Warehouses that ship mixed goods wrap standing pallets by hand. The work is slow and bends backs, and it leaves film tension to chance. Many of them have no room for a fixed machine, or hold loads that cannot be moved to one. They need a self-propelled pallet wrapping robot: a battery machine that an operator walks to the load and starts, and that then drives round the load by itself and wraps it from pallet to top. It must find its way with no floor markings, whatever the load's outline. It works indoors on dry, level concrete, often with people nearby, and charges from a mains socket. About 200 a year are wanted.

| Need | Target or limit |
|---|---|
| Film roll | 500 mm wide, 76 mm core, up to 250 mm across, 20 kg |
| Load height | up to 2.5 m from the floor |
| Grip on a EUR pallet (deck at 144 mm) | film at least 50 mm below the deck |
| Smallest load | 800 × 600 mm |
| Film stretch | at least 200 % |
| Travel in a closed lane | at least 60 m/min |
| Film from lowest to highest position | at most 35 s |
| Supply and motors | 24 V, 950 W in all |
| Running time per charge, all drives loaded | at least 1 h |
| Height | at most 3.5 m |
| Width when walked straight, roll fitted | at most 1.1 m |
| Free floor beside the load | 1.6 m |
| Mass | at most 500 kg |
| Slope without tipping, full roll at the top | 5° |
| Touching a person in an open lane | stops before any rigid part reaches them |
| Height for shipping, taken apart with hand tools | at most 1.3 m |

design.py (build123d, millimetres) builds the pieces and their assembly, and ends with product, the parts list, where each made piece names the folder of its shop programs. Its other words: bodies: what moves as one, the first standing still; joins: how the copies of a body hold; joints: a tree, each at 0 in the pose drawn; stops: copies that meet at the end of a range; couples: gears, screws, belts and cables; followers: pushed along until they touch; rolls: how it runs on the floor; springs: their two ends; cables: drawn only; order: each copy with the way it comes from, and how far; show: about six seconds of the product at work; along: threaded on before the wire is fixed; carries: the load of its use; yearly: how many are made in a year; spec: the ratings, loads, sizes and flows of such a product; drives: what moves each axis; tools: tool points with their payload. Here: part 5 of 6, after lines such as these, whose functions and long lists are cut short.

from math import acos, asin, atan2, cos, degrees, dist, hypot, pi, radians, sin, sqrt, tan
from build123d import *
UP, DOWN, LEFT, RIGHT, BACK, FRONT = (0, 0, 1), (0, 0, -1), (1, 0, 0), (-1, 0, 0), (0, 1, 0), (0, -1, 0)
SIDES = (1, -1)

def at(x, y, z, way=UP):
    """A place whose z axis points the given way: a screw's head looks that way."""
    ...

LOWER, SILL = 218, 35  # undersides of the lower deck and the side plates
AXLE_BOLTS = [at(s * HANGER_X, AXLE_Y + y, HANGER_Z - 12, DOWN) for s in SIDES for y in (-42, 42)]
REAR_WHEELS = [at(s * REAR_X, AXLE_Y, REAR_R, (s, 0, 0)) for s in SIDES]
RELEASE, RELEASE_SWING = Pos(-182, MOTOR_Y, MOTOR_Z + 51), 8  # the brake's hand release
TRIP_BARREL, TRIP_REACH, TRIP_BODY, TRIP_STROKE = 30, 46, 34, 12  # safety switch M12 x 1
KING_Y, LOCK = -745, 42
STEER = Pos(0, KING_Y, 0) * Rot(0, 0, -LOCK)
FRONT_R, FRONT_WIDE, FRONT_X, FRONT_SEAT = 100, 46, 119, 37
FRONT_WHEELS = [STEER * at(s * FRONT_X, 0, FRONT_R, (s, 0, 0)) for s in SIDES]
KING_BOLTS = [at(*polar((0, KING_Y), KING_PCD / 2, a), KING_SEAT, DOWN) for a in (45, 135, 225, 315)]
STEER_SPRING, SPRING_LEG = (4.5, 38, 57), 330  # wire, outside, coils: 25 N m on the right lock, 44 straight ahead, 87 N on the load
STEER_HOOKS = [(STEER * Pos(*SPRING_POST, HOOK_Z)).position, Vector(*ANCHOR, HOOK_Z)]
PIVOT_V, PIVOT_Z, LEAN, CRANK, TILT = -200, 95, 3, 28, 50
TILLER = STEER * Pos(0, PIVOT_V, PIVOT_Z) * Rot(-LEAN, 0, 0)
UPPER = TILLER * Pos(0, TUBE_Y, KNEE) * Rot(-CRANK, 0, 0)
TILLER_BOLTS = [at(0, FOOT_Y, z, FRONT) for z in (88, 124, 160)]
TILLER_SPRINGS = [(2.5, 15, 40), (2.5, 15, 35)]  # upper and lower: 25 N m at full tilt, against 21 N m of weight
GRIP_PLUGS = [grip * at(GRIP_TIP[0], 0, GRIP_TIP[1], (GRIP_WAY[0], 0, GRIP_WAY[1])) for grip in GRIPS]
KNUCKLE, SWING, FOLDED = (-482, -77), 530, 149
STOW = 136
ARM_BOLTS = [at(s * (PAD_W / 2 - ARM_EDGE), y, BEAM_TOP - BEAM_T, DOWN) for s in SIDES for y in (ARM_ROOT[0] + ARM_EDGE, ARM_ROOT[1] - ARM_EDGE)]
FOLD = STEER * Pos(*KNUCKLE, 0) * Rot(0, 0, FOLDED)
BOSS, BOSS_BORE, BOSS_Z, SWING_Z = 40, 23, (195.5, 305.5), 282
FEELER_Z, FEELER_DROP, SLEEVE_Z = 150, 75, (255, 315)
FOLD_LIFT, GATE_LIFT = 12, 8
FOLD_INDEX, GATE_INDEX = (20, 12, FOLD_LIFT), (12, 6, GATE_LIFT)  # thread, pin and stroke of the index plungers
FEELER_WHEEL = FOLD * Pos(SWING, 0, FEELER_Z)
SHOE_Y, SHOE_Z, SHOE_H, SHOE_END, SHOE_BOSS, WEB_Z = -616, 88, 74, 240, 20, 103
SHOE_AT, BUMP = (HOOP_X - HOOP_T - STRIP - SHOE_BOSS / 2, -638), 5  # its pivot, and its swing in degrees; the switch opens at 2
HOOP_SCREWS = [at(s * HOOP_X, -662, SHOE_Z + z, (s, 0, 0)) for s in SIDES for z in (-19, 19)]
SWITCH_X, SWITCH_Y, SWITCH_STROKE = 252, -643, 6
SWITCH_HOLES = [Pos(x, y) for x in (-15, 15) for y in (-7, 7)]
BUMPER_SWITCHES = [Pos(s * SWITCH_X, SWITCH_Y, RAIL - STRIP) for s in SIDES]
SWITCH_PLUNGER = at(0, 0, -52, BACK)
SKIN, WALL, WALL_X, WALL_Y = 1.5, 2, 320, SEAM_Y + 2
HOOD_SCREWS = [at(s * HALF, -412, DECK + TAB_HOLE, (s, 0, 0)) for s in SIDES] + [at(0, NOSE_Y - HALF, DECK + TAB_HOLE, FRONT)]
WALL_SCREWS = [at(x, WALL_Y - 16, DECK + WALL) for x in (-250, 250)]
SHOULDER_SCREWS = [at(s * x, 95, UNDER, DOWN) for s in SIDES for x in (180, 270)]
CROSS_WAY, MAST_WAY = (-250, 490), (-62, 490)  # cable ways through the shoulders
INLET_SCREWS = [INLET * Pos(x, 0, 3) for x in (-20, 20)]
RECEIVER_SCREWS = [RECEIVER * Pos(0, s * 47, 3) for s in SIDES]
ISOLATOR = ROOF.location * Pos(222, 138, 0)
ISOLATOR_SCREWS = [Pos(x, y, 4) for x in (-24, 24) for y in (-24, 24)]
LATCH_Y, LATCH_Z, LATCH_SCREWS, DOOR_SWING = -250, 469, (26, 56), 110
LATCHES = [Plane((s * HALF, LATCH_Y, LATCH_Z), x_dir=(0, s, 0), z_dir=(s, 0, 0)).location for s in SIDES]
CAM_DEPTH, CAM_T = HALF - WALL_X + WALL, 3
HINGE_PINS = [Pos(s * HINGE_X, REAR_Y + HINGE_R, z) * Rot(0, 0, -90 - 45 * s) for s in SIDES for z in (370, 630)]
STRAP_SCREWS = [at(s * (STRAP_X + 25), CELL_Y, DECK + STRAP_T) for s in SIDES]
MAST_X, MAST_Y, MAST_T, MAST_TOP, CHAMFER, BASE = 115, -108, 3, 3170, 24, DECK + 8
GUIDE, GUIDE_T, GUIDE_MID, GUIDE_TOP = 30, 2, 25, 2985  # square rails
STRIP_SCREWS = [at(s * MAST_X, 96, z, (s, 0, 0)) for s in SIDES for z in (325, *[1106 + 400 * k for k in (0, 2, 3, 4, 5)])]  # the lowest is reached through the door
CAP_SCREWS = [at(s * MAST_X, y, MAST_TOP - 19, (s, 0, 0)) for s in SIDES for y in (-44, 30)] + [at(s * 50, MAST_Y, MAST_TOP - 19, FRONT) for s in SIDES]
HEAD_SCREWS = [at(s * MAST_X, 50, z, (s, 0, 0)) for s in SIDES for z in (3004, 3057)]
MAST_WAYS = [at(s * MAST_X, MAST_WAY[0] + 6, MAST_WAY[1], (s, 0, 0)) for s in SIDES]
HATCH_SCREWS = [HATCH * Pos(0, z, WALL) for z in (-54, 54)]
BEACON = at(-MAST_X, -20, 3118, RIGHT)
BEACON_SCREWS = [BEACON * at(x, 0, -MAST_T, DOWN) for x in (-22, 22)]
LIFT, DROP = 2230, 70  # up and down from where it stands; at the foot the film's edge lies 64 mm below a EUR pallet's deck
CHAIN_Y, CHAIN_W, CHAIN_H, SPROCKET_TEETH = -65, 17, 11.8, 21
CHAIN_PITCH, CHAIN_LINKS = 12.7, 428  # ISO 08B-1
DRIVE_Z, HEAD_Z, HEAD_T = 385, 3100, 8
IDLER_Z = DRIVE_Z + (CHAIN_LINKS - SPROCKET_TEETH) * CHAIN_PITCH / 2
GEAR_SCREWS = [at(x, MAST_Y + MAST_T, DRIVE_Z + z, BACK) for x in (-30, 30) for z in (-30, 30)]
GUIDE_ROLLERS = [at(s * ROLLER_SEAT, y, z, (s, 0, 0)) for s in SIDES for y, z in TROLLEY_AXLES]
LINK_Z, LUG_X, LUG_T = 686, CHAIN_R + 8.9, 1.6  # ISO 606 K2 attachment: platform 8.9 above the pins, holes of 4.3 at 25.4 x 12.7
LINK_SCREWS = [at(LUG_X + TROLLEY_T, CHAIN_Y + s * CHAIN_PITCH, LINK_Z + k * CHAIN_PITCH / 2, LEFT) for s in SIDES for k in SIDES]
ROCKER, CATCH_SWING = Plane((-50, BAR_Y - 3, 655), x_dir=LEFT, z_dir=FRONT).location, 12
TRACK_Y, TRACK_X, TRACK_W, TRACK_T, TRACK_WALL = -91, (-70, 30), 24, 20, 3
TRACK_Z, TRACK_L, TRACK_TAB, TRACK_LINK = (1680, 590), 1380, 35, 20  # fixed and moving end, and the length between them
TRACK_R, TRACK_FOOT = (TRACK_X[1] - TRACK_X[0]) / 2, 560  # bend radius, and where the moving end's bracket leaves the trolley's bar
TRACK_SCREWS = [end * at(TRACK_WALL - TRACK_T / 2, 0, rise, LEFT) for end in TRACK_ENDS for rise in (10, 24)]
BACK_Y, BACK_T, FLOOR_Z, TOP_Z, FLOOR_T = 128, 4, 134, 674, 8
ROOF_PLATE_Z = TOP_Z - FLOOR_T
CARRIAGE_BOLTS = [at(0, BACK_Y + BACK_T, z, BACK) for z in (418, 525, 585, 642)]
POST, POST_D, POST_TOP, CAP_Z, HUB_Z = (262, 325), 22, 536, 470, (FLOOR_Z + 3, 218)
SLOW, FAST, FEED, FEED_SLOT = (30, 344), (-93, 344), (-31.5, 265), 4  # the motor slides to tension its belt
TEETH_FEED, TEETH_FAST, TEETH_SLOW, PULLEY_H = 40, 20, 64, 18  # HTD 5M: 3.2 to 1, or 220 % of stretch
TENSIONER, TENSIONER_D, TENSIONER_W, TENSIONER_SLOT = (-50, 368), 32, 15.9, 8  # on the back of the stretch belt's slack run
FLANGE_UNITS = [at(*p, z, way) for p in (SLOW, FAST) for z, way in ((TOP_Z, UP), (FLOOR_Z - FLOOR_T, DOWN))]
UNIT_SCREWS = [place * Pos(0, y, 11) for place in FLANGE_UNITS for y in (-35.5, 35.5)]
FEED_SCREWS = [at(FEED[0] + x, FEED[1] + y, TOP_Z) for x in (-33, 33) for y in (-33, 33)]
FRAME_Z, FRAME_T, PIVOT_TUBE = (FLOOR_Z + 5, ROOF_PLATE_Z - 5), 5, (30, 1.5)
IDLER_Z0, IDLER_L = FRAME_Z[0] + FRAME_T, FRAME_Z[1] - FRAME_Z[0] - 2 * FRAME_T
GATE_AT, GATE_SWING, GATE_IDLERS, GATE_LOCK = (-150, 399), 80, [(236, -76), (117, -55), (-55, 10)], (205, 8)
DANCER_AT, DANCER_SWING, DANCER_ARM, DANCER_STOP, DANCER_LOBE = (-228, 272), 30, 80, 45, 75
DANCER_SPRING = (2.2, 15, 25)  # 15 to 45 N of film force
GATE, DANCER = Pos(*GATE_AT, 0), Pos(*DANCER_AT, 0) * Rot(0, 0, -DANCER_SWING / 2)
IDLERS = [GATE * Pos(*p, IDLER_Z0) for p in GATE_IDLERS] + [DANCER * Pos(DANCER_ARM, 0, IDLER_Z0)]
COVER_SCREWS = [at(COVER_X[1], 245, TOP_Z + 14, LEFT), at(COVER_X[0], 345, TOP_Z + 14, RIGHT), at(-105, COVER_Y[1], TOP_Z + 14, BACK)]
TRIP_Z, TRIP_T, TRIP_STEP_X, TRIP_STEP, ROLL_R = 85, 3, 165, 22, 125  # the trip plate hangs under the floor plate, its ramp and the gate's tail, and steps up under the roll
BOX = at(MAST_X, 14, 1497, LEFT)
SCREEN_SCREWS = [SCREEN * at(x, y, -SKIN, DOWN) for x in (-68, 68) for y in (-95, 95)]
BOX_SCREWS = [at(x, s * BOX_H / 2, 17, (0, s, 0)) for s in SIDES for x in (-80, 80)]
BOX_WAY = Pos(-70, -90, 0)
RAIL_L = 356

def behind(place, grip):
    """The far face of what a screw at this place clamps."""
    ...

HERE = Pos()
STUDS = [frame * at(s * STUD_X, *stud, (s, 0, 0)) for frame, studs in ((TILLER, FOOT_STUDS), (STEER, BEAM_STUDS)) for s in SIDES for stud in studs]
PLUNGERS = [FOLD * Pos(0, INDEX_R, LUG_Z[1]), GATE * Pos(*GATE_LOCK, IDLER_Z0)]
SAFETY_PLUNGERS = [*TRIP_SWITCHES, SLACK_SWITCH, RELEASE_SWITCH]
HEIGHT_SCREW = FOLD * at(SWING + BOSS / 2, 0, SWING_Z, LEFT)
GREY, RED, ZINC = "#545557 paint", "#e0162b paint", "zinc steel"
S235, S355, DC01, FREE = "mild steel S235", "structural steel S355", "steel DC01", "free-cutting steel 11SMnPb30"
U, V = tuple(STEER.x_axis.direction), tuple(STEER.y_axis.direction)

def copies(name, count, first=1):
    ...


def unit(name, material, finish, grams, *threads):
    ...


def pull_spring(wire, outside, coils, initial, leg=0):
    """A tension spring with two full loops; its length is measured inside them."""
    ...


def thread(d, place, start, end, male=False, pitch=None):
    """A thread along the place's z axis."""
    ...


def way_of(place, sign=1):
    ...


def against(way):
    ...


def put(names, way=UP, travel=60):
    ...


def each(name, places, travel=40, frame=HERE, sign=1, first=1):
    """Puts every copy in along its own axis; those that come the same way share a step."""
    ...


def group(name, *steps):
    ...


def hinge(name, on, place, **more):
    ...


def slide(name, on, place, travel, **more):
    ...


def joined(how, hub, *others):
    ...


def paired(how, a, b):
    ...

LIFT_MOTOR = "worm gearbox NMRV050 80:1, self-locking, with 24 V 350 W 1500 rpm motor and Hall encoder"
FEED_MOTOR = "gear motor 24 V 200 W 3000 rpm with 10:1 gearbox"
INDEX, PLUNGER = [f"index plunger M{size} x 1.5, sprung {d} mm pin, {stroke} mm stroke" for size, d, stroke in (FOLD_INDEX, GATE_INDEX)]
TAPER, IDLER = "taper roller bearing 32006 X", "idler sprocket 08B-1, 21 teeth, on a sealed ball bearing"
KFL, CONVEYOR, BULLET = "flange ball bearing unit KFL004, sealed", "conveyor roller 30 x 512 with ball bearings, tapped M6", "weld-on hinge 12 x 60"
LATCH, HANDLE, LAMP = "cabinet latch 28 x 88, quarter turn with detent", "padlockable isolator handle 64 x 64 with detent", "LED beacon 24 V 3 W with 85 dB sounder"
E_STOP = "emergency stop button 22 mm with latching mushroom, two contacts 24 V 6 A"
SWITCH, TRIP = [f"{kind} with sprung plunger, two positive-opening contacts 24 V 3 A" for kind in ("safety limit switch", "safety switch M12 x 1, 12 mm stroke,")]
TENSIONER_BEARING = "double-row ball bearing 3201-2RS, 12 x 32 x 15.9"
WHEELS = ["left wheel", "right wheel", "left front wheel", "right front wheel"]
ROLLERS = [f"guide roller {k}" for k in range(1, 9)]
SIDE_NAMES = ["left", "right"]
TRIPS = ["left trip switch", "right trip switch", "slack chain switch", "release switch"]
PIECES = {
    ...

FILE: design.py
    "Wheel spacer": unit("bearing spacer tube 20.2 x 25 x 13", S235, ZINC, 17),
    "Feeler spacer": unit("bearing spacer tube 20.2 x 25 x 61", S235, ZINC, 82),
    "Steering spring": pull_spring(*STEER_SPRING, 115, SPRING_LEG),
    "Upper tiller spring": pull_spring(*TILLER_SPRINGS[0], 55),
    "Lower tiller spring": pull_spring(*TILLER_SPRINGS[1], 55),
    "Dancer spring": pull_spring(*DANCER_SPRING, 35),
    "Catch spring": pull_spring(*DANCER_SPRING, 35),
    "Index body": unit(INDEX, FREE, ZINC, 72, thread(FOLD_INDEX[0], HERE, 0, -FOLD_LIFT, True, 1.5)),
    "Index pin": unit(INDEX, "steel C45", "black plastic", 55),
    "Plunger body": unit(PLUNGER, FREE, ZINC, 25, thread(GATE_INDEX[0], HERE, 0, -GATE_LIFT, True, 1.5)),
    "Plunger pin": unit(PLUNGER, "steel C45", "black plastic", 20),
    "Lift gearmotor": unit(LIFT_MOTOR, "aluminium A380", "#2c4f7c paint", 7600, *[thread(8, Pos(0, -MAST_Y, -DRIVE_Z) * s, -MAST_T, -19) for s in GEAR_SCREWS]),
    "Lift shaft": unit(LIFT_MOTOR, "steel C45", "steel", 530),
    "Lift sprocket": unit("sprocket 08B-1, 21 teeth, 25 mm keyed bore", "steel C45", "blackened steel", 800, thread(8, at(0, 0, -21, FRONT), 25, 12.5)),
    "Idler sprocket": unit(IDLER, "steel C45", "blackened steel", 450),
    "Idler bearing": unit(IDLER, "bearing steel 100Cr6", "steel", 70),
    "Lift chain": unit(f"roller chain ISO 08B-1, {CHAIN_LINKS} links", "steel C45", "blackened steel", 3750),
    "Chain link": unit("K2 attachment link ISO 606 for 08B-1 chain, four holes of 4.3", "steel C45", "blackened steel", 20),

    "Energy chain": unit(f"energy chain 24 x 20, bend radius {TRACK_R:.0f}, {TRACK_L} long, with two end links", "PA6-GF30", "black plastic", 10),
    "Buffer": unit("rubber buffer 20 x 22 with M6 stud", "rubber NR", "black rubber", 12, thread(6, HERE, 0, -7, True)),
    "Feed motor": unit(FEED_MOTOR, "aluminium A380", "black paint", 3400, *[thread(6, Pos(-FEED[0], -FEED[1], -ROOF_PLATE_Z) * s, -FLOOR_T, -23) for s in FEED_SCREWS]),
    "Feed shaft": unit(FEED_MOTOR, "steel C45", "steel", 100),
    "Feed pulley": unit(f"timing pulley HTD 5M-15, {TEETH_FEED} teeth, 15 mm keyed bore", "aluminium 6061-T6", "aluminium", 135, thread(4, at(0, 0, PULLEY_H / 2, RIGHT), 30, 7.5)),
    "Fast pulley": unit(f"timing pulley HTD 5M-15, {TEETH_FAST} teeth, 15 mm keyed bore", "steel C45", "blackened steel", 75),
    "Slow pulley": unit(f"timing pulley HTD 5M-15, {TEETH_SLOW} teeth, 15 mm keyed bore", "aluminium 6061-T6", "aluminium", 400),
    "Feed belt": unit("timing belt HTD 400-5M-15", "rubber CR", "black rubber", 23),
    "Stretch belt": unit("timing belt HTD 475-5M-15", "rubber CR", "black rubber", 27),
    "Tensioner inner": unit(TENSIONER_BEARING, "bearing steel 100Cr6", "steel", 22),
    "Tensioner outer": unit(TENSIONER_BEARING, "bearing steel 100Cr6", "steel", 36),
    "Flange bearing": unit(KFL, "zinc", "zinc steel", 190),
    "Flange bearing ring": unit(KFL, "bearing steel 100Cr6", "steel", 50, thread(5, at(0, 0, 19, LEFT), 14, 10)),
    "Film idler shaft": unit(CONVEYOR, FREE, "steel", 430, thread(6, HERE, 0, 15), thread(6, HERE, IDLER_L, IDLER_L - 15)),
    "Film idler": unit(CONVEYOR, "aluminium 6063-T6", "aluminium", 230),
    "Hood pull": unit("snap-in flush pull 110 x 48", "ABS", "chrome", 22),
    "Latch": unit(LATCH, "zinc", "chrome", 100, *[thread(4, Pos(0, y), 0, 5) for y in LATCH_SCREWS]),
    "Latch lever": unit(LATCH, "zinc", "chrome", 50, thread(5, Pos(0, 0, -CAM_DEPTH - CAM_T), 0, 12)),
    "Hinge pin": unit(BULLET, S235, GREY, 25),
    "Hinge socket": unit(BULLET, S235, GREY, 18),
    "Grommet": unit("grommet for a 25 mm hole in 2 mm sheet", "rubber EPDM", "black rubber", 2),
    "Deck grommet": unit("grommet for a 40 mm hole in 6 mm plate", "rubber EPDM", "black rubber", 4),
    "Panel grommet": unit("grommet for a 40 mm hole in 2 mm sheet", "rubber EPDM", "black rubber", 3),
    "Plate grommet": unit("grommet for a 20 mm hole in 8 mm plate", "rubber EPDM", "black rubber", 2),
    "Comb grommet": unit("grommet for a 20 mm hole in 8 mm plate", "rubber EPDM", "black rubber", 2),
    "Nose grommet": unit("grommet for a 16 mm hole in 10 mm plate", "rubber EPDM", "black rubber", 1),
    "Beam grommet": unit("grommet for a 16 mm hole in 6 mm plate", "rubber EPDM", "black rubber", 1),
    "Kingpin liner": unit("nylon tube 12 x 1, 168 long", "PA6", "black plastic", 7),
    "Grip plug": unit("ribbed plug for 22 x 2 tube", "HDPE", "black plastic", 2),
    "Mast grommet": unit("grommet for a 30 mm hole in 3 mm sheet", "rubber EPDM", "black rubber", 2),
    "Mains inlet": unit("appliance inlet IEC 60320 C14, 250 V 10 A", "PA6 V0", "black plastic", 12),
    "Battery": unit("sealed lead-acid battery 12 V 105 Ah, M8 terminals", "ABS", "#8494b4 plastic", 31000),
    "Strap pad": unit("self-adhesive foam strip 40 x 6", "foam", "black rubber", 12),
    "Stop pad": unit("self-adhesive foam strip 20 x 6", "foam", "black rubber", 4),
    "Isolator plate": unit(HANDLE, "PC", "#f5c400 plastic", 35),
    "Isolator knob": unit(HANDLE, "PC", "#d21420 plastic", 25),
    "Isolator": unit("isolator switch 63 A", "PA6-GF30 V0", "grey plastic", 220, *[thread(4, s, -4 - WALL, -20) for s in ISOLATOR_SCREWS]),
    "Bumper switch": unit(SWITCH, "zinc", "#2f9fd0 paint", 100, *[thread(4, s, 0, -10) for s in SWITCH_HOLES]),
    "Switch plunger": unit(SWITCH, "stainless steel 304", "stainless steel", 10),
    "Tiller sensor": unit("inductive block sensor 18 x 18 x 36, 24 V PNP", "PBT-GF30", "black plastic", 30),
    "Steering switch": unit("inductive safety switch 40 x 26 x 22, 24 V, two outputs, 8 mm range", "PBT-GF30", "black plastic", 45),
    "Dancer sensor": unit("analogue inductive sensor M12 x 1, 24 V, 0 to 10 V", "brass C360", "nickel", 28, thread(12, HERE, 0, -FLOOR_T - 3, True, 1)),
    "Gate sensor": unit("coded magnetic safety switch M12 x 1, two contacts 24 V 0.25 A", "stainless steel 304", "stainless steel", 28, thread(12, HERE, 0, -FLOOR_T - 3, True, 1)),
    "Gate magnet": unit("coded magnet M12 x 1.5 for the gate's safety switch", "stainless steel 304", "stainless steel", 12, thread(12, HERE, 0, -FRAME_T, True, 1.5)),
    "Limit switch": unit("inductive limit switch 24 V PNP", "PBT-GF30", "#e07818 plastic", 50),
    "Photocell": unit("diffuse photocell 24 V, 1 m range", "ABS", "black plastic", 60),
    "Junction box": unit("junction box 80 x 80 with terminals and glands", "ABS", "light grey plastic", 140),
    "Trip switch": unit(TRIP, "brass C360", "nickel", 55, thread(12, HERE, 0, -TRIP_BARREL, True, 1)),
    "Trip plunger": unit(TRIP, "stainless steel 304", "stainless steel", 7),
    "Beacon base": unit(LAMP, "ABS", "black plastic", 70, thread(60, Pos(), 22, 30, True, 1.5), *[thread(4, BEACON.inverse() * s, -MAST_T, -13) for s in BEACON_SCREWS]),
    "Beacon lens": unit(LAMP, "PC", "#d8102a plastic", 45, thread(60, Pos(), 22, 30, pitch=1.5)),
    "Touch screen": unit("touch screen 7 inch, 24 V 8 W, with brass inserts", "ABS", "#3c3e41 plastic", 600, *[thread(3, s, -SKIN, -6.5) for s in SCREEN_SCREWS]),
    "Start button": unit("push button 22 mm, green, 24 V 3 A", "zinc", "#1d7a52 plastic", 35, thread(22, HERE, 0, -22, True, 1)),
    "Reset button": unit("push button 22 mm, blue, two contacts 24 V 3 A", "zinc", "#1f56b0 plastic", 35, thread(22, HERE, 0, -22, True, 1)),
    "Stop button": unit(E_STOP, "PA6", "#f5b800 plastic", 30, thread(22, HERE, 0, -22, True, 1)),
    "Stop mushroom": unit(E_STOP, "PA6", "#d81e2c plastic", 12),
    "Key switch": unit("key switch 16 mm with key, 24 V 2 A", "zinc", "chrome", 30, thread(16, HERE, 0, -22, True, 1)),
    "Drive button": unit("push button M16 x 1, stainless, 24 V 2 A", "stainless steel 304", "stainless steel", 14, thread(16, HERE, 0, -22, True, 1)),
    "Button nut": unit("thin nut M22 x 1", "brass C360", "nickel", 7, thread(22, HERE, 0, 4, pitch=1)),
    "Key switch nut": unit("thin nut M16 x 1", "brass C360", "nickel", 3, thread(16, HERE, 0, 3, pitch=1)),
    "Spare keys": unit("two spare keys on a ring and cable tie", "nickel silver", "nickel", 16),
    "DIN rail": unit(f"DIN rail TS 35 x 7.5, {RAIL_L} long", "galvanised steel DX51D", ZINC, 125),
    "PLC": unit("PLC 24 V 6 W, 20 inputs (4 of them counters), 12 outputs, 2 analogue inputs 0 to 10 V, 3 analogue outputs", "PC-ABS V0", "light grey plastic", 420),
    "Safety relay": unit("two-channel safety relay 24 V with monitored manual reset, three 6 A contacts, a signalling contact and a feedback loop", "PA6 V0", "#f0c800 plastic", 190),
    "Speed monitor": unit("two-channel safe speed monitor 24 V 3 W, three limits chosen by safe inputs, two 4 A contacts and signal outputs", "PA6 V0", "#f0c800 plastic", 190),
    "Gyro": unit("yaw-rate sensor for DIN rail, 24 V 1 W, 0 to 10 V for 150 degrees a second each way", "PC-ABS V0", "grey plastic", 80),
    "Fence receiver": unit("radio safety receiver 24 V 2 W with built-in aerial, two 2 A contacts", "ABS", "dark grey plastic", 150),
    "Converter": unit("fused DC converter 18 to 36 V in, 24 V 100 W out", "PC-ABS V0", "dark grey plastic", 380),
    "Terminals": unit("block of ten rail terminals, 32 A", "PA6 V0", "grey plastic", 120),
    "Contactor": unit("DC contactor 100 A with mirror contact, coil 24 V 8 W", "PA6-GF30 V0", "black plastic", 450),
    "Main fuse": unit("fuse holder with 63 A strip fuse", "PA6-GF30 V0", "black plastic", 90),
    "Branch fuses": unit("holder for four blade fuses with separate feeds: 5, 15, 15 and 30 A", "PA6-GF30 V0", "black plastic", 90),
    "Traction controller": unit("DC motor controller 24 V 70 A peak, with speed input, enable input and brake output", "aluminium 6063-T6", "black paint", 900),
    "Motor controller": unit("reversing DC motor controller 24 V 40 A peak, with an enable input for each direction", "aluminium 6063-T6", "black paint", 350),
    "Charger": unit("battery charger 100 to 240 V in, 24 V 12 A out, with input and output fuses and two interlock contacts that open on mains", "aluminium 6063-T6", "aluminium", 2300),
}

BODIES = {
    "frame": [],
    **{name: [f"Half shaft-{k}", f"Wheel key-{k}", f"Rear wheel-{k}", f"Rear tyre-{k}", f"End washer-{k}", f"Lock washer-{k}", f"End screw-{k}"] for k, name in enumerate(WHEELS[:2], 1)},
    **{name: [f"Front wheel-{k}", f"Front tyre-{k}", *copies("Wheel bearing outer", 2, 2 * k - 1)] for k, name in enumerate(WHEELS[2:], 1)},
    "steering": ["Beam-1", "Beam pad-1", "Beam nose-1", "Beam tongue-1", "Steering vane-1", "Nose grommet-1", "Front axle-1", "Kingpin-1", "Kingpin liner-1", "Kingpin washer-1", "Kingpin nut-1", *copies("Taper cone", 2), *copies("Wheel bearing inner", 4),
                 *copies("Sealing ring", 2), "Beam grommet-1", *copies("Sensor screw", 2),
                 *copies("Wheel spacer", 2), *copies("Axle washer", 2), *copies("Axle screw", 2), "Beam post-1", *copies("Tiller bush", 2), *copies("Beam stud", 4), *copies("Stud nut", 4, 5),
                 "Tiller sensor-1", "Feeler arm-1", *copies("Arm bolt", 4), *copies("Fold stop", 2), "Knuckle pin-1", "End washer-3", "Lock washer-3", "End screw-3", *copies("Upper tiller spring", 2), *copies("Lower tiller spring", 2)],
    "tiller": ["Tiller foot-1", *copies("Tiller cheek", 2), "Tiller stem-1", "Tiller neck-1", "Tiller cap-1", *copies("Grip", 2), *copies("Grip plug", 2), *copies("Drive button", 2),
               *copies("Tiller bolt", 3), "Nut bar-1", "Tiller pin-1", "Tiller pin nut-1", *copies("Foot stud", 4), *copies("Stud nut", 4)],
    "feeler fold": ["Knuckle boss-1", *copies("Knuckle bush", 2), "Swing tube-1", "Spindle boss-1", "Lock lug-1", "Index body-1", "Height screw-1", "Height nut-1"],
    "feeler lock": ["Index pin-1"],
    "feeler height": ["Feeler spindle-1", "End washer-4", "Lock washer-4", "End screw-4", *copies("Wheel bearing inner", 2, 5), "Feeler spacer-1", "Axle washer-3", "Axle screw-3"],
    "feeler wheel": ["Feeler wheel-1", "Feeler tyre-1", *copies("Wheel bearing outer", 2, 5)],
    "brake release": ["Brake lever-1", "Release handle-1"],
    **{f"{side} bumper": [f"Bumper shoe-{k}", f"Shoe boss-{k}", f"Shoe web-{k}", *[c for name in ("Shoe bush", "Hoop screw", "Hoop nut") for c in copies(name, 2, 2 * k - 1)]]
       for k, side in enumerate(SIDE_NAMES, 1)},
    **{f"{side} bumper switch": [f"Switch plunger-{k}"] for k, side in enumerate(SIDE_NAMES, 1)},
    "lift sprocket": ["Lift shaft-1", "Lift sprocket-1", "Sprocket screw-1"],
    "idler sprocket": ["Idler sprocket-1"],
    "lift": [*copies("Trolley cheek", 2), "Trolley web-1", "Trolley bar-1", *copies("Trolley axle", 4), *copies("Roller bearing inner", 8), *copies("Roller shim", 16), *copies("Roller screw", 8),
             *copies("Catch stop", 2), "Catch pin-1", "Catch circlip-1", "Catch anchor-1", "Long sleeve-2", "Catch spring-1", "Switch shelf-1", *copies("Trip switch", 3),
             "Track bracket-1", "Energy chain-2", *copies("Track screw", 2, 3), "Trolley neck-1", *copies("Carriage bolt", 4), *copies("Lock washer", 4, 5),
             "Carriage back-1", "Carriage floor-1", "Carriage top-1", "Slow shield-1", "Nip shield-1", "Gate ramp-1", *copies("Cover tab", 3), "Carriage cover-1",
             *copies("Cover screw", 3), *copies("Flange bearing", 4), *copies("Bearing screw", 8), "Feed motor-1", *copies("Feed screw", 4), "Feed belt-1", "Stretch belt-1",
             "Tensioner post-1", "Tensioner screw-1", "Tensioner inner-1", "Pulley washer-3", "Shaft screw-3",
             *copies("Pillar", 2), *copies("Pillar screw", 4), "Dancer anchor-1", "Short sleeve-1", *copies("Post washer", 2, 2), "Dancer spring-1", "Dancer sensor-1", "Gate sensor-1",
             *copies("Plate grommet", 2, 3), *copies("Gate stop", 2), "Roll post-1", "Roll post nut-1", "Post socket-1",
             "End washer-5", "Roll cap screw-1", "Photocell-1", "Junction box-1", *copies("Carriage screw", 4)],
    "catch": ["Catch rocker-1", "Chain anchor-1", "Chain link-1", *copies("Link screw", 4), *copies("Link nut", 4), "Catch post-1", "Short sleeve-2", "Post washer-4"],
    "trip plate": ["Trip plate-1", *copies("Trip hanger", 4), *copies("Hanger washer", 4), *copies("Hanger screw", 8)],
    **{name: [f"Trip plunger-{k}"] for k, name in enumerate(TRIPS, 1)},
    **{name: [f"Guide roller-{k}", f"Roller bearing outer-{k}"] for k, name in enumerate(ROLLERS, 1)},
    "feed motor": ["Feed shaft-1", "Feed pulley-1", "Pulley screw-1"],
    **{name: [f"Roller tube-{k}", f"Roller cover-{k}", f"Roller shaft-{k}", f"Key-{k}", f"Pulley washer-{k}", f"Shaft screw-{k}", *pulleys,
              *[c for part in ("Roller hub", "Cross pin", "Flange bearing ring", "Collar screw") for c in copies(part, 2, 2 * k - 1)]]
       for k, name, pulleys in ((1, "slow roller", ["Slow pulley-1"]), (2, "fast roller", ["Feed pulley-2", "Fast pulley-1", "Pulley screw-2"]))},
    "belt tensioner": ["Tensioner outer-1"],
    "gate": [*copies("Gate arm", 2), "Pivot tube-1", "Gate guard-1", *copies("Pivot bush", 2), *copies("Film idler shaft", 3), *copies("Idler screw", 6), "Plunger body-1", "Gate magnet-1"],
    "gate lock": ["Plunger pin-1"],
    "dancer": [*copies("Dancer arm", 2), "Pivot tube-2", *copies("Pivot bush", 2, 3), "Film idler shaft-4", *copies("Idler screw", 2, 7), "Dancer post-1", "Long sleeve-1", "Post washer-1", "Stop nut-1"],
    **{f"film idler {k}": [f"Film idler-{k}"] for k in (1, 2, 3, 4)},
    "roll hub": ["Roll hub-1"],
    "roll cap": ["Roll cap-1"],
    **{f"{side} door": [f"Door {side}-1", *copies("Hinge socket", 2, 2 * k - 1), f"Latch-{k}", *copies("Latch screw", 2, 2 * k - 1)] for k, side in enumerate(SIDE_NAMES, 1)},
    **{f"{side} latch": [f"Latch lever-{k}", f"Latch cam-{k}", f"Cam screw-{k}"] for k, side in enumerate(SIDE_NAMES, 1)},
    "isolator": ["Isolator knob-1"],
}

JOINS = [  # welds are MIG; those of hood and housing are TIG and ground flush; screws without a lock nut or washer take thread locker
    *joined("weld", "Deck-1", "Bulkhead-1", "Fork channel-1", "Rear plate-1", "Fork web-1", "Rim-1", *copies("Side plate", 2), *copies("Axle hanger", 2), *copies("Hood tab", 3), *copies("Battery stop", 2), *copies("Mast nut", 2), "Anchor post-1"),
    *joined("weld", "Fork channel-1", "Release tab-1"),
    *paired("weld", copies("Axle nut", 4), ["Axle hanger-1"] * 2 + ["Axle hanger-2"] * 2),
    *joined("weld", "Bulkhead-1", *copies("Side plate", 2), "Lower deck-1", *copies("Stop lug", 2)),
    *joined("weld", "Lower deck-1", "Rim-1", "Fork web-1"),
    *joined("weld", "Side plate-1", "Fork channel-1", "Rail top left-1", "Bumper guide-1", "Pivot lug-1"),
    *joined("weld", "Side plate-2", "Fork channel-1", "Rail top right-1", "Bumper guide-2", "Pivot lug-2"),
    *paired("weld", copies("Shoe boss", 2) + copies("Shoe web", 2), copies("Bumper shoe", 2) * 2),
    *paired("weld", copies("Shoe web", 2), copies("Shoe boss", 2)),
    *joined("weld", "Beam-1", "Beam pad-1", "Beam nose-1", "Front axle-1", "Steering vane-1"),
    *joined("weld", "Beam pad-1", "Kingpin-1", "Beam post-1"),
    *joined("weld", "Beam nose-1", "Beam tongue-1"),
    *joined("weld", "Tiller foot-1", *copies("Tiller cheek", 2)),
    *joined("weld", "Tiller neck-1", "Tiller stem-1", "Tiller cap-1", *copies("Grip", 2)),
    *joined("weld", "Feeler arm-1", "Knuckle pin-1"),
    *joined("weld", "Knuckle boss-1", "Swing tube-1", "Lock lug-1"),
    *joined("weld", "Spindle boss-1", "Swing tube-1"),
    *joined("weld", "Mast-1", "Mast foot-1", *copies("Mast stay", 2), *copies("Guide rail", 2), *copies("Cable comb", 6), *copies("Catch rack", 3), "Track trough-1"),
    *joined("weld", "Mast foot-1", *copies("Mast stay", 2), *copies("Mast nut", 2, 3)),
    *joined("weld", "Head bracket-1", "Stop bar-1", "Yoke guide-1"),
    *[j for cheek in copies("Trolley cheek", 2) for j in joined("weld", cheek, "Trolley web-1", "Trolley bar-1", *copies("Trolley axle", 4))],
    *joined("weld", "Trolley bar-1", *copies("Catch stop", 2), "Catch pin-1", "Switch shelf-1", "Track bracket-1"),
    *joined("weld", "Catch rocker-1", "Chain anchor-1"),
    *joined("weld", "Carriage back-1", "Carriage floor-1", "Carriage top-1", "Slow shield-1", "Nip shield-1"),
    *joined("weld", "Carriage floor-1", "Gate ramp-1", "Slow shield-1", "Nip shield-1"),
    *joined("weld", "Carriage top-1", *copies("Cover tab", 3), "Slow shield-1", "Nip shield-1"),
    *[j for arm in copies("Gate arm", 2) for j in joined("weld", arm, "Pivot tube-1", "Gate guard-1")],
    *joined("weld", "Pivot tube-2", *copies("Dancer arm", 2)),
    *paired("weld", copies("Roller hub", 4), ["Roller tube-1"] * 2 + ["Roller tube-2"] * 2),
    *joined("weld", "Front wall-1", "Shoulder left-1", "Shoulder right-1", *copies("Shoulder cheek", 2)),
    *paired("weld", copies("Shoulder cheek", 2), ["Shoulder left-1", "Shoulder right-1"]),
    *paired("weld", copies("Tray ledge", 2), copies("Shoulder cheek", 2)),
    *paired("weld", copies("Hinge pin", 4), ["Shoulder left-1"] * 2 + ["Shoulder right-1"] * 2),
    *paired("weld", copies("Hinge socket", 4), ["Door left-1"] * 2 + ["Door right-1"] * 2),
    *joined("weld", "Hood top-1", "Hood skirt-1", *copies("Hood cheek", 2)),
    *joined("press", "Kingpin housing-1", *copies("Taper cup", 2)),
    *paired("press", copies("Wheel bearing outer", 6), ["Front wheel-1"] * 2 + ["Front wheel-2"] * 2 + ["Feeler wheel-1"] * 2),
    *joined("press", "Beam-1", *copies("Tiller bush", 2)),
    *paired("press", copies("Shoe bush", 4), ["Shoe boss-1"] * 2 + ["Shoe boss-2"] * 2),
    *paired("press", copies("Grip plug", 2), copies("Grip", 2)),
    *joined("press", "Knuckle boss-1", *copies("Knuckle bush", 2)),
    *paired("press", copies("Roller bearing outer", 8), copies("Guide roller", 8)),
    *paired("press", copies("Pivot bush", 4), copies("Gate arm", 2) + copies("Dancer arm", 2)),
    *paired("press", copies("Cross pin", 4), copies("Roller hub", 4)),
    *joined("press", "Mast cap-1", *copies("Cap nut", 6)),
    *paired("press", copies("Shoulder nut", 4), ["Shoulder left-1"] * 2 + ["Shoulder right-1"] * 2),
    *paired("press", copies("Strip nut", 12), ["Mast strip left-1"] * 6 + ["Mast strip right-1"] * 6),
    *joined("press", "Mast-1", *copies("Hatch nut", 2), *copies("Back nut", 4), *copies("Limit stud", 4)),
    *joined("press", "Box back-1", *copies("Box nut", 4)),
    *joined("press", "Front wall-1", *copies("Wall cover nut", 4)),
    *joined("press", "Track trough-1", *copies("Trough nut", 2)),
    *joined("press", "Shoulder right-1", *copies("Inlet nut", 2), *copies("Receiver nut", 2), "Earth stud-2"),
    *joined("press", "Drive plate-1", *copies("Plate nut", 8, 9), "Earth stud-1"),
    *joined("press", "Control panel-1", *copies("Panel stud", 4)),
    *joined("press", "Control plate-1", *copies("Standoff", 4), *copies("Plate nut", 8)),
    *paired("glue", copies("Roller cover", 2), copies("Roller tube", 2)),
    *paired("glue", ["Strap pad-1", *copies("Stop pad", 2)], ["Battery strap-1", *copies("Battery stop", 2)]),
    *joined("snap", "Hood skirt-1", *copies("Hood pull", 2)),
    *joined("snap", "Front wall-1", *copies("Grommet", 2)),
    *joined("snap", "Deck-1", *copies("Deck grommet", 2)),
    *paired("snap", copies("Plate grommet", 4), ["Bulkhead-1", "Bulkhead-1", "Trolley bar-1", "Carriage top-1"]),
    *paired("snap", copies("Panel grommet", 4), ["Control plate-1"] * 2 + ["Drive plate-1"] * 2),
    *joined("snap", "Mast-1", *copies("Mast grommet", 3)),
    *paired("snap", copies("Comb grommet", 6), copies("Cable comb", 6)),
    ["Nose grommet-1", "Beam nose-1", "snap"], ["Beam grommet-1", "Beam-1", "snap"], ["Kingpin liner-1", "Kingpin-1", "glue"],
    *joined("snap", "DIN rail-1", "PLC-1", *copies("Safety relay", 2), "Converter-1", "Terminals-1", "Speed monitor-1", "Gyro-1"),
    *joined("snap", "Catch pin-1", "Catch circlip-1"),
    *joined("tie", "Stop button-1", "Spare keys-1"),
]

JOINTS = [
    *[hinge(name, "frame", at(*place.position, LEFT)) for name, place in zip(WHEELS[:2], REAR_WHEELS)],
    hinge("steering", "frame", Pos(0, KING_Y, LOWER), range=[0, 2 * LOCK]),
    *[hinge(name, "steering", STEER * at(s * FRONT_X, 0, FRONT_R, LEFT)) for name, s in zip(WHEELS[2:], SIDES)],
    hinge("tiller", "steering", TILLER * at(0, 0, 0, LEFT), range=[0, TILT]),
    hinge("feeler fold", "steering", FOLD * Pos(0, 0, SWING_Z), range=[0, STOW], after={"feeler lock": FOLD_LIFT}, holds_by=["Index pin-1", "Feeler arm-1"]),
    slide("feeler lock", "feeler fold", PLUNGERS[0], [0, FOLD_LIFT]),
    slide("feeler height", "feeler fold", FOLD * Pos(SWING, 0, SWING_Z), [-FEELER_DROP, 0], holds_by=["Height screw-1", "Feeler spindle-1"]),
    hinge("feeler wheel", "feeler height", FEELER_WHEEL),
    hinge("brake release", "frame", at(*RELEASE.position, DOWN), range=[0, RELEASE_SWING], holds_by=["Brake lever-1", "Transaxle-1"]),
    *[hinge(f"{side} bumper", "frame", at(s * SHOE_AT[0], SHOE_AT[1], SHOE_Z, (0, 0, s)), range=[0, BUMP], flexes="Bumper hoop-1") for side, s in zip(SIDE_NAMES, SIDES)],
    *[slide(f"{side} bumper switch", "frame", behind(place * SWITCH_PLUNGER, 0), [0, SWITCH_STROKE]) for side, place in zip(SIDE_NAMES, BUMPER_SWITCHES)],
    slide("lift", "frame", Pos(0, GUIDE_MID, LINK_Z), [-DROP, LIFT]),
    hinge("catch", "lift", behind(ROCKER, 0), range=[0, CATCH_SWING], holds_by="load"),
    slide("trip plate", "lift", Pos(0, POST[1], TRIP_Z), [0, TRIP_STROKE], holds_by="load"),
    *[slide(name, on, place, [0, TRIP_STROKE]) for name, on, place in zip(TRIPS, ["lift"] * 3 + ["frame"], SAFETY_PLUNGERS)],
    hinge("lift sprocket", "frame", at(0, CHAIN_Y, DRIVE_Z, FRONT)),
    hinge("idler sprocket", "frame", at(0, CHAIN_Y, IDLER_Z, FRONT)),
    *[hinge(name, "lift", place) for name, place in zip(ROLLERS, GUIDE_ROLLERS)],
    *[hinge(name, "lift", Pos(*p, TOP_Z)) for name, p in (("feed motor", FEED), ("fast roller", FAST), ("slow roller", SLOW), ("belt tensioner", TENSIONER))],
    hinge("gate", "lift", GATE * Pos(0, 0, FRAME_Z[0]), range=[0, GATE_SWING], after={"gate lock": GATE_LIFT}, holds_by=["Plunger pin-1", "Carriage floor-1"]),
    slide("gate lock", "gate", PLUNGERS[1], [0, GATE_LIFT]),
    hinge("dancer", "lift", DANCER * Pos(0, 0, FRAME_Z[0]), range=[0, DANCER_SWING]),
    *[hinge(f"film idler {k}", on, place) for k, on, place in zip((1, 2, 3, 4), ["gate"] * 3 + ["dancer"], IDLERS)],
    hinge("roll hub", "lift", Pos(*POST, sum(HUB_Z) / 2), lifts_off=True),
    hinge("roll cap", "lift", Pos(*POST, CAP_Z)),
    hinge("left door", "frame", HINGE_PINS[0], range=[0, DOOR_SWING], after={"left latch": 90}),
    hinge("right door", "frame", HINGE_PINS[2], range=[-DOOR_SWING, 0], after={"right latch": -90, "feeler lock": FOLD_LIFT, "feeler fold": STOW}),
    *[hinge(f"{side} latch", f"{side} door", place, range=sorted([0, 90 * s]), holds_by=[f"Latch lever-{k}", f"Latch-{k}"]) for k, side, place, s in zip((1, 2), SIDE_NAMES, LATCHES, SIDES)],
    hinge("isolator", "frame", ISOLATOR, range=[-90, 0], holds_by=["Isolator knob-1", "Isolator plate-1"]),
]

STOPS = [
    ("steering", 0, "Beam-1", "Stop lug-1"), ("steering", 2 * LOCK, "Beam-1", "Stop lug-2"),
    ("tiller", 0, "Tiller stem-1", "Beam nose-1"), ("tiller", TILT, "Tiller foot-1", "Beam tongue-1"),
    ("feeler height", 0, "Feeler spindle-1", "Spindle boss-1"), ("feeler height", -FEELER_DROP, "End washer-4", "Spindle boss-1"),
    *[(f"{side} bumper", end, f"Bumper shoe-{k}", f"{name}-{k}") for k, side in enumerate(SIDE_NAMES, 1) for end, name in ((0, "Rod washer"), (BUMP, "Bumper rod"))],
    *[("brake release", end, "Release handle-1", "Rear plate-1") for end in (0, RELEASE_SWING)],
    ("feeler fold", 0, "Lock lug-1", "Fold stop-1"), ("feeler fold", STOW, "Lock lug-1", "Fold stop-2"),
    ("lift", -DROP, "Trolley cheek-1", "Buffer-1"), ("lift", LIFT, "Trolley cheek-1", "Buffer-3"),
    ("catch", 0, "Chain anchor-1", "Catch stop-1"), ("catch", CATCH_SWING, "Chain anchor-1", "Catch stop-2"),
    ("trip plate", 0, "Hanger washer-1", "Carriage floor-1"), ("trip plate", TRIP_STROKE, "Trip hanger-1", "Carriage floor-1"),
    ("gate", 0, "Gate arm-1", "Gate stop-1"), ("gate", GATE_SWING, "Gate arm-1", "Gate stop-2"),
    ("dancer", 0, "Long sleeve-1", "Carriage top-1"), ("dancer", DANCER_SWING, "Long sleeve-1", "Carriage top-1"),
]


def wheel_steps(name, parts, spacer, place, first):
    """A wheel with its two bearings and their spacer, built aside."""
    inner, outer = [put([f"Wheel bearing inner-{k}", f"Wheel bearing outer-{k}"], way_of(place, sign), 30) for k, sign in ((first, -1), (first + 1, 1))]
    return group(name, parts, inner, put(spacer, way_of(place), 90), outer)


def both(name, travel=60, way=LEFT):
    """The left copy from the left, the right one from the right."""
    return [put(f"{name}-1", way, travel), put(f"{name}-2", against(way), travel)]


SPRING_WAY = (STEER_HOOKS[1] - STEER_HOOKS[0]).normalized()
ORDER = [
    # Chassis
    {"put": ["Deck-1"]}, put([*copies("Mast nut", 2), "Anchor post-1"], DOWN),
    *[step for k in (1, 2) for step in (group(f"hanger {k}", f"Axle hanger-{k}", put(copies("Axle nut", 2, 2 * k - 1), UP, 150)), put(f"@hanger {k}", DOWN))],
    put(["Bulkhead-1", "Fork channel-1", "Rear plate-1", "Fork web-1"], DOWN), put("Release tab-1", DOWN),
    *both("Side plate"), put("Rim-1", FRONT, 200), put("Lower deck-1", FRONT, 400),
    put([*copies("Stop lug", 2), *copies("Bumper guide", 2), *copies("Pivot lug", 2), "Rail top left-1", "Rail top right-1"], FRONT, 400),
    put([*copies("Hood tab", 3), *copies("Battery stop", 2)]), put(copies("Deck grommet", 2)), put(copies("Plate grommet", 2), FRONT, 400),
    {"put": ["Steering spring-1"], "path": [list(6 * SPRING_WAY), [0, 0, -13], list(-900 * SPRING_WAY)]},
    # Traction
    put(["Transaxle-1", *copies("Half shaft", 2), "Brake lever-1"], DOWN, 200), *each("Axle bolt", AXLE_BOLTS), put(["Trip switch-4", "Trip plunger-4"], RIGHT, 50),
    *[put(f"Wheel key-{k}", place.x_axis.direction, 6) for k, place in enumerate(REAR_WHEELS, 1)],
    *[put([f"Rear wheel-{k}", f"Rear tyre-{k}"], way, 80) for k, way in ((1, LEFT), (2, RIGHT))], *both("End washer"), *both("Lock washer"), *both("End screw"),
    # Steering
    put("Kingpin housing-1", DOWN, 120), *each("Housing bolt", KING_BOLTS), put(["Taper cup-1", "Taper cone-1"], DOWN), put(["Taper cup-2", "Taper cone-2"]),
    put("Sealing ring-1", DOWN), put("Sealing ring-2"), put(copies("Steering switch", 2), DOWN, 30), put(copies("Steering switch screw", 4), DOWN, 30),
    group("feeler arm", "Feeler arm-1", put("Knuckle pin-1"), put(copies("Fold stop", 2))), put("@feeler arm", RIGHT, 520),
    *[wheel_steps(f"front wheel {k}", [f"Front wheel-{k}", f"Front tyre-{k}"], f"Wheel spacer-{k}", place, 2 * k - 1) for k, place in enumerate(FRONT_WHEELS, 1)],
    group("beam", "Beam-1", put("Front axle-1", U, 320), put("Beam nose-1", against(V)), put("Beam tongue-1", against(V)), put(["Beam pad-1", "Steering vane-1"]), put(["Kingpin-1", "Beam post-1"]),
          put("Nose grommet-1", against(V), 20), put(["Beam grommet-1", "Tiller sensor-1"]), put(copies("Sensor screw", 2)), put("Kingpin liner-1", UP, 180), *both("Tiller bush", 20, U),
          put("@front wheel 1", U, 45), put("@front wheel 2", against(U), 45), *both("Axle washer", 15, U), *both("Axle screw", 25, U)),
    {**put("@beam", DOWN, 300), "aside": {"Steering spring-1": list(-6 * SPRING_WAY)}}, put("Kingpin washer-1"), put("Kingpin nut-1"), *each("Arm bolt", ARM_BOLTS, 140, STEER),
    # Feeler
    group("swing arm", "Swing tube-1", put("Knuckle boss-1"), put("Spindle boss-1"), put("Lock lug-1", DOWN), put("Knuckle bush-1", DOWN), put("Knuckle bush-2")),
    put("@swing arm", UP, 150), put("End washer-3"), put("Lock washer-3"), put("End screw-3"), put(["Index body-1", "Index pin-1"]),
    put("Feeler spindle-1", DOWN, 200), put("End washer-4"), put("Lock washer-4"), put("End screw-4"), *[put(f"Height {name}-1", way_of(HEIGHT_SCREW), 25) for name in ("nut", "screw")],
    wheel_steps("feeler wheel", ["Feeler wheel-1", "Feeler tyre-1"], "Feeler spacer-1", FEELER_WHEEL, 5), put("@feeler wheel", DOWN, 100), put("Axle washer-3", DOWN), put("Axle screw-3", DOWN),
    # Bumper
    put(copies("Rod washer", 2), FRONT),
    *[step for k in (1, 2) for step in (
        group(f"shoe {k}", f"Bumper shoe-{k}", put(f"Shoe boss-{k}", UP, 90), put(f"Shoe web-{k}", FRONT), put(f"Shoe bush-{2 * k - 1}", DOWN), put(f"Shoe bush-{2 * k}"), put(f"Bumper pin-{k}", UP, 130)),
        put(f"@shoe {k}", FRONT, 200), group(f"rod {k}", f"Bumper rod-{k}", put(f"Bumper spring-{k}", BACK)), put(f"@rod {k}", FRONT, 100))],
    put(copies("Pivot screw", 2), UP, 20), put(copies("Lug screw", 2), DOWN, 20), put(copies("Rod nut", 2), BACK, 16),
    *[put([f"Bumper switch-{k}", f"Switch plunger-{k}"], FRONT, 100) for k in (1, 2)], put(copies("Switch screw", 4), UP, 20),
    # Electrics and housing
    group("control plate", "Control plate-1", put([*copies("Standoff", 4), *copies("Plate nut", 8)], RIGHT, 20), put(copies("Panel grommet", 2), LEFT, 20)), put(["@control plate"]),
    group("drive plate", "Drive plate-1", put(["Earth stud-1", *copies("Plate nut", 8, 9)], LEFT, 20), put(copies("Panel grommet", 2, 3), RIGHT, 20),
          *[put(f"Earth {name}-1", RIGHT, 20) for name in ("lock washer", "lug", "nut")]), put("@drive plate"), put(copies("Plate screw", 4)),
    put(["DIN rail-1", "Contactor-1", "Main fuse-1", "Branch fuses-1", "Relay board-1"], LEFT), put([*copies("Rail screw", 2), *copies("Board screw", 4), *copies("Unit screw", 6)], LEFT),
    put(["PLC-1", *copies("Safety relay", 2), "Converter-1", "Terminals-1", "Speed monitor-1", "Gyro-1"], LEFT),
    put(["Traction controller-1", *copies("Motor controller", 2), "Charger-1"], RIGHT), put(copies("Unit screw", 8, 7), RIGHT),
    group("housing", "Front wall-1", put(copies("Wall cover nut", 4), BACK, 20), *both("Shoulder cheek", 60), put(copies("Tray ledge", 2)), put("Shoulder left-1", (0, 0.6, 0.8), 600), put("Shoulder right-1", (0, 0.6, 0.8), 600),
          *[put([f"Hinge pin-{k}", f"Hinge socket-{k}"], BACK) for k in (1, 2, 3, 4)], put(copies("Shoulder nut", 4), UP, 20), put([*copies("Inlet nut", 2), *copies("Receiver nut", 2)], FRONT, 20),
          put("Earth stud-2", BACK, 20), *[put(f"Earth {name}-2", FRONT, 20) for name in ("lock washer", "lug", "nut")],
          put("Door left-1", LEFT), put("Door right-1", RIGHT), put(copies("Grommet", 2), FRONT), put(["Mains inlet-1", "Fence receiver-1"], BACK), *each("Inlet screw", INLET_SCREWS), *each("Receiver screw", RECEIVER_SCREWS),
          put("Isolator-1", way_of(ISOLATOR, -1)), put(["Isolator plate-1", "Isolator knob-1"], way_of(ISOLATOR)), put(copies("Isolator screw", 4), way_of(ISOLATOR)),
          *[step for k, way in ((1, LEFT), (2, RIGHT)) for step in (put([f"Latch-{k}", f"Latch lever-{k}"], way), *[{"put": names, "path": [[-50 * way[0], 0, 0], [0, 0, -260]]}
                                                                   for names in (copies("Latch screw", 2, 2 * k - 1), [f"Latch cam-{k}"], [f"Cam screw-{k}"])])]),
    put("@housing", UP, 450), *each("Wall screw", WALL_SCREWS), *each("Shoulder screw", SHOULDER_SCREWS, 20), put("Wall cover-1", FRONT), put(copies("Wall cover screw", 4), FRONT),
    put("Release handle-1", BACK, 240),
    # Mast and lift
    group("rocker", "Catch rocker-1", put("Chain anchor-1", LEFT), put("Chain link-1", RIGHT, 20), *each("Link screw", LINK_SCREWS), put(copies("Link nut", 4), RIGHT, 15)),
    group("trolley bar", "Trolley bar-1", put("Catch pin-1", FRONT, 30)),
    group("trolley", "Trolley web-1", *both("Trolley cheek"), put(copies("Trolley axle", 4), LEFT, 220), put("@trolley bar", FRONT),
          put([*copies("Catch stop", 2), "Switch shelf-1", "Track bracket-1"], FRONT), put("Plate grommet-3", FRONT, 20), *each("Roller shim", GUIDE_ROLLERS, 20),
          *[step for k, place in enumerate(GUIDE_ROLLERS, 1) for step in (
              group(f"roller {k}", f"Guide roller-{k}", put([f"Roller bearing inner-{k}", f"Roller bearing outer-{k}"], way_of(place, -1), 30)), put(f"@roller {k}", way_of(place), 30))],
          *each("Roller shim", GUIDE_ROLLERS, 20, first=9), *each("Roller screw", GUIDE_ROLLERS),
          put("@rocker", FRONT), put("Catch circlip-1", FRONT, 15), put(["Trip switch-3", "Trip plunger-3"], DOWN),
          put(["Long sleeve-2", "Short sleeve-2"], FRONT), put("Catch spring-1", FRONT), put(["Post washer-2", "Post washer-4"], FRONT), put(["Catch post-1", "Catch anchor-1"], FRONT)),
    group("bracket", "Head bracket-1", put(["Stop bar-1", "Yoke guide-1"], DOWN), put(copies("Buffer", 2, 3), DOWN)),
    group("head", "Idler yoke-1", {"put": ["Tension bolt-1"], "path": [[0, 0, -90], [60, 0, 0]]}, put("Jam nut-1", UP, 90),
          put(["Idler bearing-1", "Idler sprocket-1"], LEFT, 100), put("Idler bolt-1", FRONT, 80), put("Yoke nut-1", BACK), put("@bracket", UP, 160), put("Tension washer-1"), put("Yoke nut-2")),
    group("mast foot", "Mast foot-1", put(copies("Mast nut", 2, 3))),
    group("trough", "Track trough-1", put(copies("Trough nut", 2), RIGHT, 15)),

    group("mast", "Mast-1", put([*copies("Hatch nut", 2), *copies("Back nut", 4)], RIGHT, 20), put(copies("Limit stud", 4), LEFT, 40),
          *[{"put": copies("Cable comb", 3, first), "path": [[-20 * s, 20, 0], [0, 230, 0]]} for first, s in zip((1, 4), SIDES)],
          *[{"put": [rack], "path": [[20, 0, 0], [0, 200, 0]]} for rack in copies("Catch rack", 3)], put("@trough", BACK, 250),
          *[{"put": [f"Guide rail-{k}"], "path": [[-20 * s, 0, 0], [0, 130, 0]]} for k, s in zip((1, 2), SIDES)],
          put("@mast foot", DOWN), *both("Mast stay"),
          put([*copies("Buffer", 2), *copies("Comb grommet", 6)]), *each("Mast grommet", [*MAST_WAYS, BOX * BOX_WAY]),
          put(["Lift gearmotor-1", "Lift shaft-1"], FRONT, 150), *each("Gearmotor screw", GEAR_SCREWS), put("Lift sprocket-1", BACK), {"put": ["Sprocket screw-1"], "path": [[0, 0, 45], [0, 250, 0]]},
          put(copies("Limit switch", 2), RIGHT, 40), put(copies("Limit nut", 4), RIGHT, 20), put("Chain guard-1", BACK, 200), put(copies("Guard screw", 2), UP, 20),
          put("@trolley", UP, 2900), put("@head", UP, 300), *each("Head screw", HEAD_SCREWS), {"put": ["Lift chain-1"], "in_place": "threaded"},
          {"put": ["Energy chain-1"], "path": [[-TRACK_X[0], 0, 0], [0, 260, 0]]}, {"put": ["Energy chain-2"], "path": [[2, 0, 0], [0, 0, 300], [-TRACK_X[1] - 2, 0, 0], [0, 260, 0]]},
          *each("Track screw", TRACK_SCREWS, 10),
          put(["Beacon base-1", "Beacon lens-1"], RIGHT), *each("Beacon screw", BEACON_SCREWS),
          *[group(f"{side} strip", f"Mast strip {side}-1", put(copies("Strip nut", 6, first), way, 15)) for side, first, way in (("left", 1, RIGHT), ("right", 7, LEFT))],
          put(["@left strip", "@right strip"], BACK), *each("Strip screw", STRIP_SCREWS),
          group("cap", "Mast cap-1", *each("Cap nut", CAP_SCREWS, 15, sign=-1)), put("@cap"), *each("Cap screw", CAP_SCREWS), put("Hatch-1", LEFT), *each("Hatch screw", HATCH_SCREWS)),
    put("@mast", UP, 480), put(copies("Mast bolt", 2), UP, 400), put(copies("Mast bolt", 2, 3), DOWN, 200), put("Tray-1", UP, 150), put(copies("Tray screw", 2)),
    # Film carriage
    *[group(f"stretch roller {k}", f"Roller tube-{k}", put(f"Roller hub-{2 * k - 1}", DOWN), put(f"Roller hub-{2 * k}"), put(f"Roller cover-{k}", UP, 530)) for k in (1, 2)],
    group("gate", "Gate arm-1", put(["Pivot tube-1", "Gate guard-1"]), put("Gate arm-2"), put("Pivot bush-1", DOWN), put("Pivot bush-2"), put("Pillar-1", UP, 560), put("Gate magnet-1", DOWN, 20),
          *[put([f"Film idler shaft-{k}", f"Film idler-{k}"], FRONT) for k in (1, 2, 3)], put(copies("Idler screw", 6)[::2], DOWN), put(copies("Idler screw", 6)[1::2])),
    group("dancer", "Dancer arm-1", put("Pivot tube-2"), put("Dancer arm-2"), put("Pivot bush-3", DOWN), put("Pivot bush-4"), put("Pillar-2", UP, 560),
          put(["Film idler shaft-4", "Film idler-4"], LEFT), put("Idler screw-7", DOWN), put("Idler screw-8")),
    group("carriage", "Carriage back-1", put("Carriage floor-1", DOWN), put("Carriage top-1"), put(copies("Cover tab", 3)), put("Slow shield-1", LEFT), put("Nip shield-1", RIGHT), put("Gate ramp-1", BACK)),
    put("Trolley neck-1", BACK), put("@carriage", BACK, 100), put(copies("Lock washer", 4, 5), BACK, 360), *each("Carriage bolt", CARRIAGE_BOLTS, 360),
    put("Plate grommet-4"), put("Junction box-1", BACK), put(copies("Carriage screw", 2, 3), BACK), put("Photocell-1"), put(copies("Carriage screw", 2)),
    {"put": ["Trip switch-1", "Trip plunger-1"], "path": [[0, 0, 60], [-20, 0, 0], [0, 200, 0]]}, put(["Trip switch-2", "Trip plunger-2"]), put(["Feed motor-1", "Feed shaft-1"], DOWN, 70), *each("Feed screw", FEED_SCREWS),
    *[put([f"Flange bearing-{k}", f"Flange bearing ring-{k}"], way_of(place)) for k, place in enumerate(FLANGE_UNITS, 1)], *each("Bearing screw", UNIT_SCREWS),
    put("@stretch roller 1", BACK, 200), put("@stretch roller 2", BACK, 200), put(copies("Roller shaft", 2), UP, 650), put(copies("Cross pin", 4), BACK),
    put(copies("Collar screw", 4), LEFT, 15), put(copies("Key", 2), LEFT, 15), put([*copies("Feed pulley", 2), "Slow pulley-1"]), put("Fast pulley-1"), put(copies("Pulley screw", 2), RIGHT, 28),
    put("Tensioner post-1"), put("Tensioner screw-1", DOWN, 25), put(["Tensioner inner-1", "Tensioner outer-1"]), put(copies("Pulley washer", 3)), put(copies("Shaft screw", 3)),
    {"put": ["Feed belt-1", "Stretch belt-1"], "in_place": "wound"},  # endless belts, slipped on together with their pulleys
    put(copies("Gate stop", 2), UP, 25), put("@dancer", RIGHT, 150), put("@gate", BACK, 150), put(["Pillar screw-1", "Pillar screw-3"], DOWN), put(["Pillar screw-2", "Pillar screw-4"]),
    put(["Plunger body-1", "Plunger pin-1"]), put(["Long sleeve-1", "Short sleeve-1", "Dancer sensor-1", "Gate sensor-1"]), put("Dancer spring-1"),
    put(["Post washer-1", "Post washer-3"]), put(["Dancer post-1", "Dancer anchor-1"]), put("Stop nut-1", DOWN),
    put("Carriage cover-1", UP, 80), *each("Cover screw", COVER_SCREWS),
    put("Post socket-1"), put("Roll hub-1", UP, 100), put("Roll post-1", UP, 130), put("Roll post nut-1", DOWN), put("Roll cap-1", UP, 90), put("End washer-5"), put("Roll cap screw-1"),
    group("trip plate", "Trip plate-1", put(copies("Trip hanger", 4)), put(copies("Hanger screw", 4), DOWN)),
    put("@trip plate", DOWN), put(copies("Hanger washer", 4), UP, 20), put(copies("Hanger screw", 4, 5), UP, 20),
    # Control box
    group("box back", "Box back-1", *each("Box nut", BOX_SCREWS, 15, BOX, -1)), put("@box back", LEFT), put(copies("Back screw", 4), LEFT),
    group("box", "Control box-1", put("Reset button-1", BACK), put("Button nut-3", FRONT)),
    group("control box", "Control panel-1", put(copies("Panel stud", 4), LEFT), put(["Touch screen-1", "Start button-1", "Stop button-1", "Stop mushroom-1", "Key switch-1"], LEFT),
          put([*copies("Screen screw", 4), *copies("Button nut", 2), "Key switch nut-1"], RIGHT), put("@box", RIGHT, 110), put(copies("Panel nut", 4), RIGHT, 110)),
    put("@control box", LEFT, 100), *each("Box screw", BOX_SCREWS, frame=BOX), {"put": ["Spare keys-1"], "in_place": "tied"},
    # Batteries, hood and tiller
    put(copies("Stop pad", 2)), put("Battery-1", UP, 100), put("Battery-2", UP, 100), group("strap", "Battery strap-1", put("Strap pad-1", DOWN, 250)), put("@strap", UP, 250), *each("Strap bolt", STRAP_SCREWS),
    group("hood", "Hood top-1", put(copies("Hood cheek", 2), BACK, 300), put("Hood skirt-1", DOWN), *both("Hood pull")), put("@hood", UP, 450), *each("Hood screw", HOOD_SCREWS),
    group("foot", "Tiller foot-1", *both("Tiller cheek", 60, U)),
    group("tiller", "Tiller neck-1", put("Tiller stem-1", way_of(TILLER, -1)), *both("Grip", 60, U), *each("Grip plug", GRIP_PLUGS, 20), put("Tiller cap-1", way_of(UPPER)), put(copies("Drive button", 2), way_of(UPPER)),
          put("Nut bar-1", way_of(TILLER, -1), 130), put("@foot", against(V), 120), *each("Tiller bolt", TILLER_BOLTS, 30, TILLER)),
    put("@tiller", against(V), 400), put("Tiller pin-1", U, 120), put("Tiller pin nut-1", against(U), 25), *each("Stud nut", STUDS, 15),
    *[put([f"Upper tiller spring-{k}", f"Lower tiller spring-{k}"], way, 20) for k, way in ((1, U), (2, against(U)))], *each("Foot stud", STUDS[:4], 30), *each("Beam stud", STUDS[4:], 30),
    put("Bumper hoop-1", DOWN, 150), *each("Hoop screw", HOOP_SCREWS), *each("Hoop nut", HOOP_SCREWS, 15, sign=-1),
]

# Supply rails
#   24 V power: two 12 V 105 Ah batteries in series, 63 A fuse, isolator, contactor; 55 A with all motors at full load; 16 mm2 leads as far as the traction controller and the branch fuses.
#   Branches: lift 30 A on 4 mm2 and feed 15 A on 2.5 mm2, behind the contactor; converter 5 A on 1.5 mm2, behind the isolator; charger 15 A on 4 mm2, ahead of it.
#   24 V control: converter, 4.2 A, of which 2.6 are drawn; feeds PLC, screen, both safety relays, the contactor's coil, speed monitor, fence receiver, relay board and sensors.
#   Mains, 100 to 240 V, 4 A: from the inlet to the fused charger only; housing and drive plate each have an earth stud.
# Loads
#   Traction motor, capped at its rated 22 A by the controller, and its speed sensor: traction controller, 2 x 6 mm2 and a sensor lead; a second sensor lead goes to the speed monitor. Its brake, 0.8 A: relay board.
#   The brake is off only while the traction controller drives and the stop relay is made, so it parks the robot at every halt. The handle at the rear frees it for towing.
#   Lift motor, 19 A (38 A peak), and its encoder: first motor controller, 2 x 4 mm2 with four signal cores.
#   Feed motor, 11 A (22 A peak): second motor controller, 2 x 2.5 mm2 in the energy chain. A second cable there brings all the carriage's switches and sensors to the terminals.
#   PLC inputs, 16 of 20: two limit switches, tiller sensor, two drive buttons, start button, key switch, right lock switch, the signalling contact of each safety relay,
#   the speed monitor's "straight" and "fence shut", the traction pulses and the lift's two. Analogue inputs: dancer sensor and gyro. Port: screen. Beacon, 0.15 A: relay board.
#   The gyro counts the laps, 360 degrees each, whatever the load's size. If the right lock switch stays on for 2 m of travel, the feeler has lost the load and the PLC halts.
#   The mast's leads end in the pluggable terminals of the units in the shoulders, so that the mast comes off for shipping.
# Stops, each on two channels
#   Stop button, both bumper switches, gate switch, brake release switch, the charger's interlock and the speed monitor: stop relay.
#   It drops the contactor, takes the enable from all three controllers and cuts the brake's feed.
#   Trip plate and slack chain: carriage relay. It takes the enable from traction, feed and lowering only; on its signal the PLC raises the carriage off what it has met.
#   Both relays stay out until the blue button has been pressed and let go, the stop relay only if the contactor's mirror contact has closed.
#   Their signalling contacts cancel the PLC's run order, so a reset moves nothing: that takes a new press of the start or a drive button.
# Speed: the PLC drives at these limits, and the speed monitor stops the robot at 10 % over them. A stop takes 0.1 s and then 2.5 m/s2, the tyres' grip with the carriage at the top.
#   Steering switch off, in a turn: 15 m/min. The stop is 38 mm, 50 at the tiller's foot; with 27 for the hoop to work its switch that is 77 of the 89 mm that it gives on full lock.
#   Steering switch on, straight: 30 m/min. The stop is 100 mm, with the hoop's 16 that is 116 of 214 mm.
#   Key switch on, and the fence receiver hears the lane's gate report shut: 70 m/min. The stop, 390 mm, is more than the hoop gives, so an open gate or a lost signal stops the robot.
WAY_Y, WAY_Z = MAST_WAY[0] + 6, MAST_WAY[1]
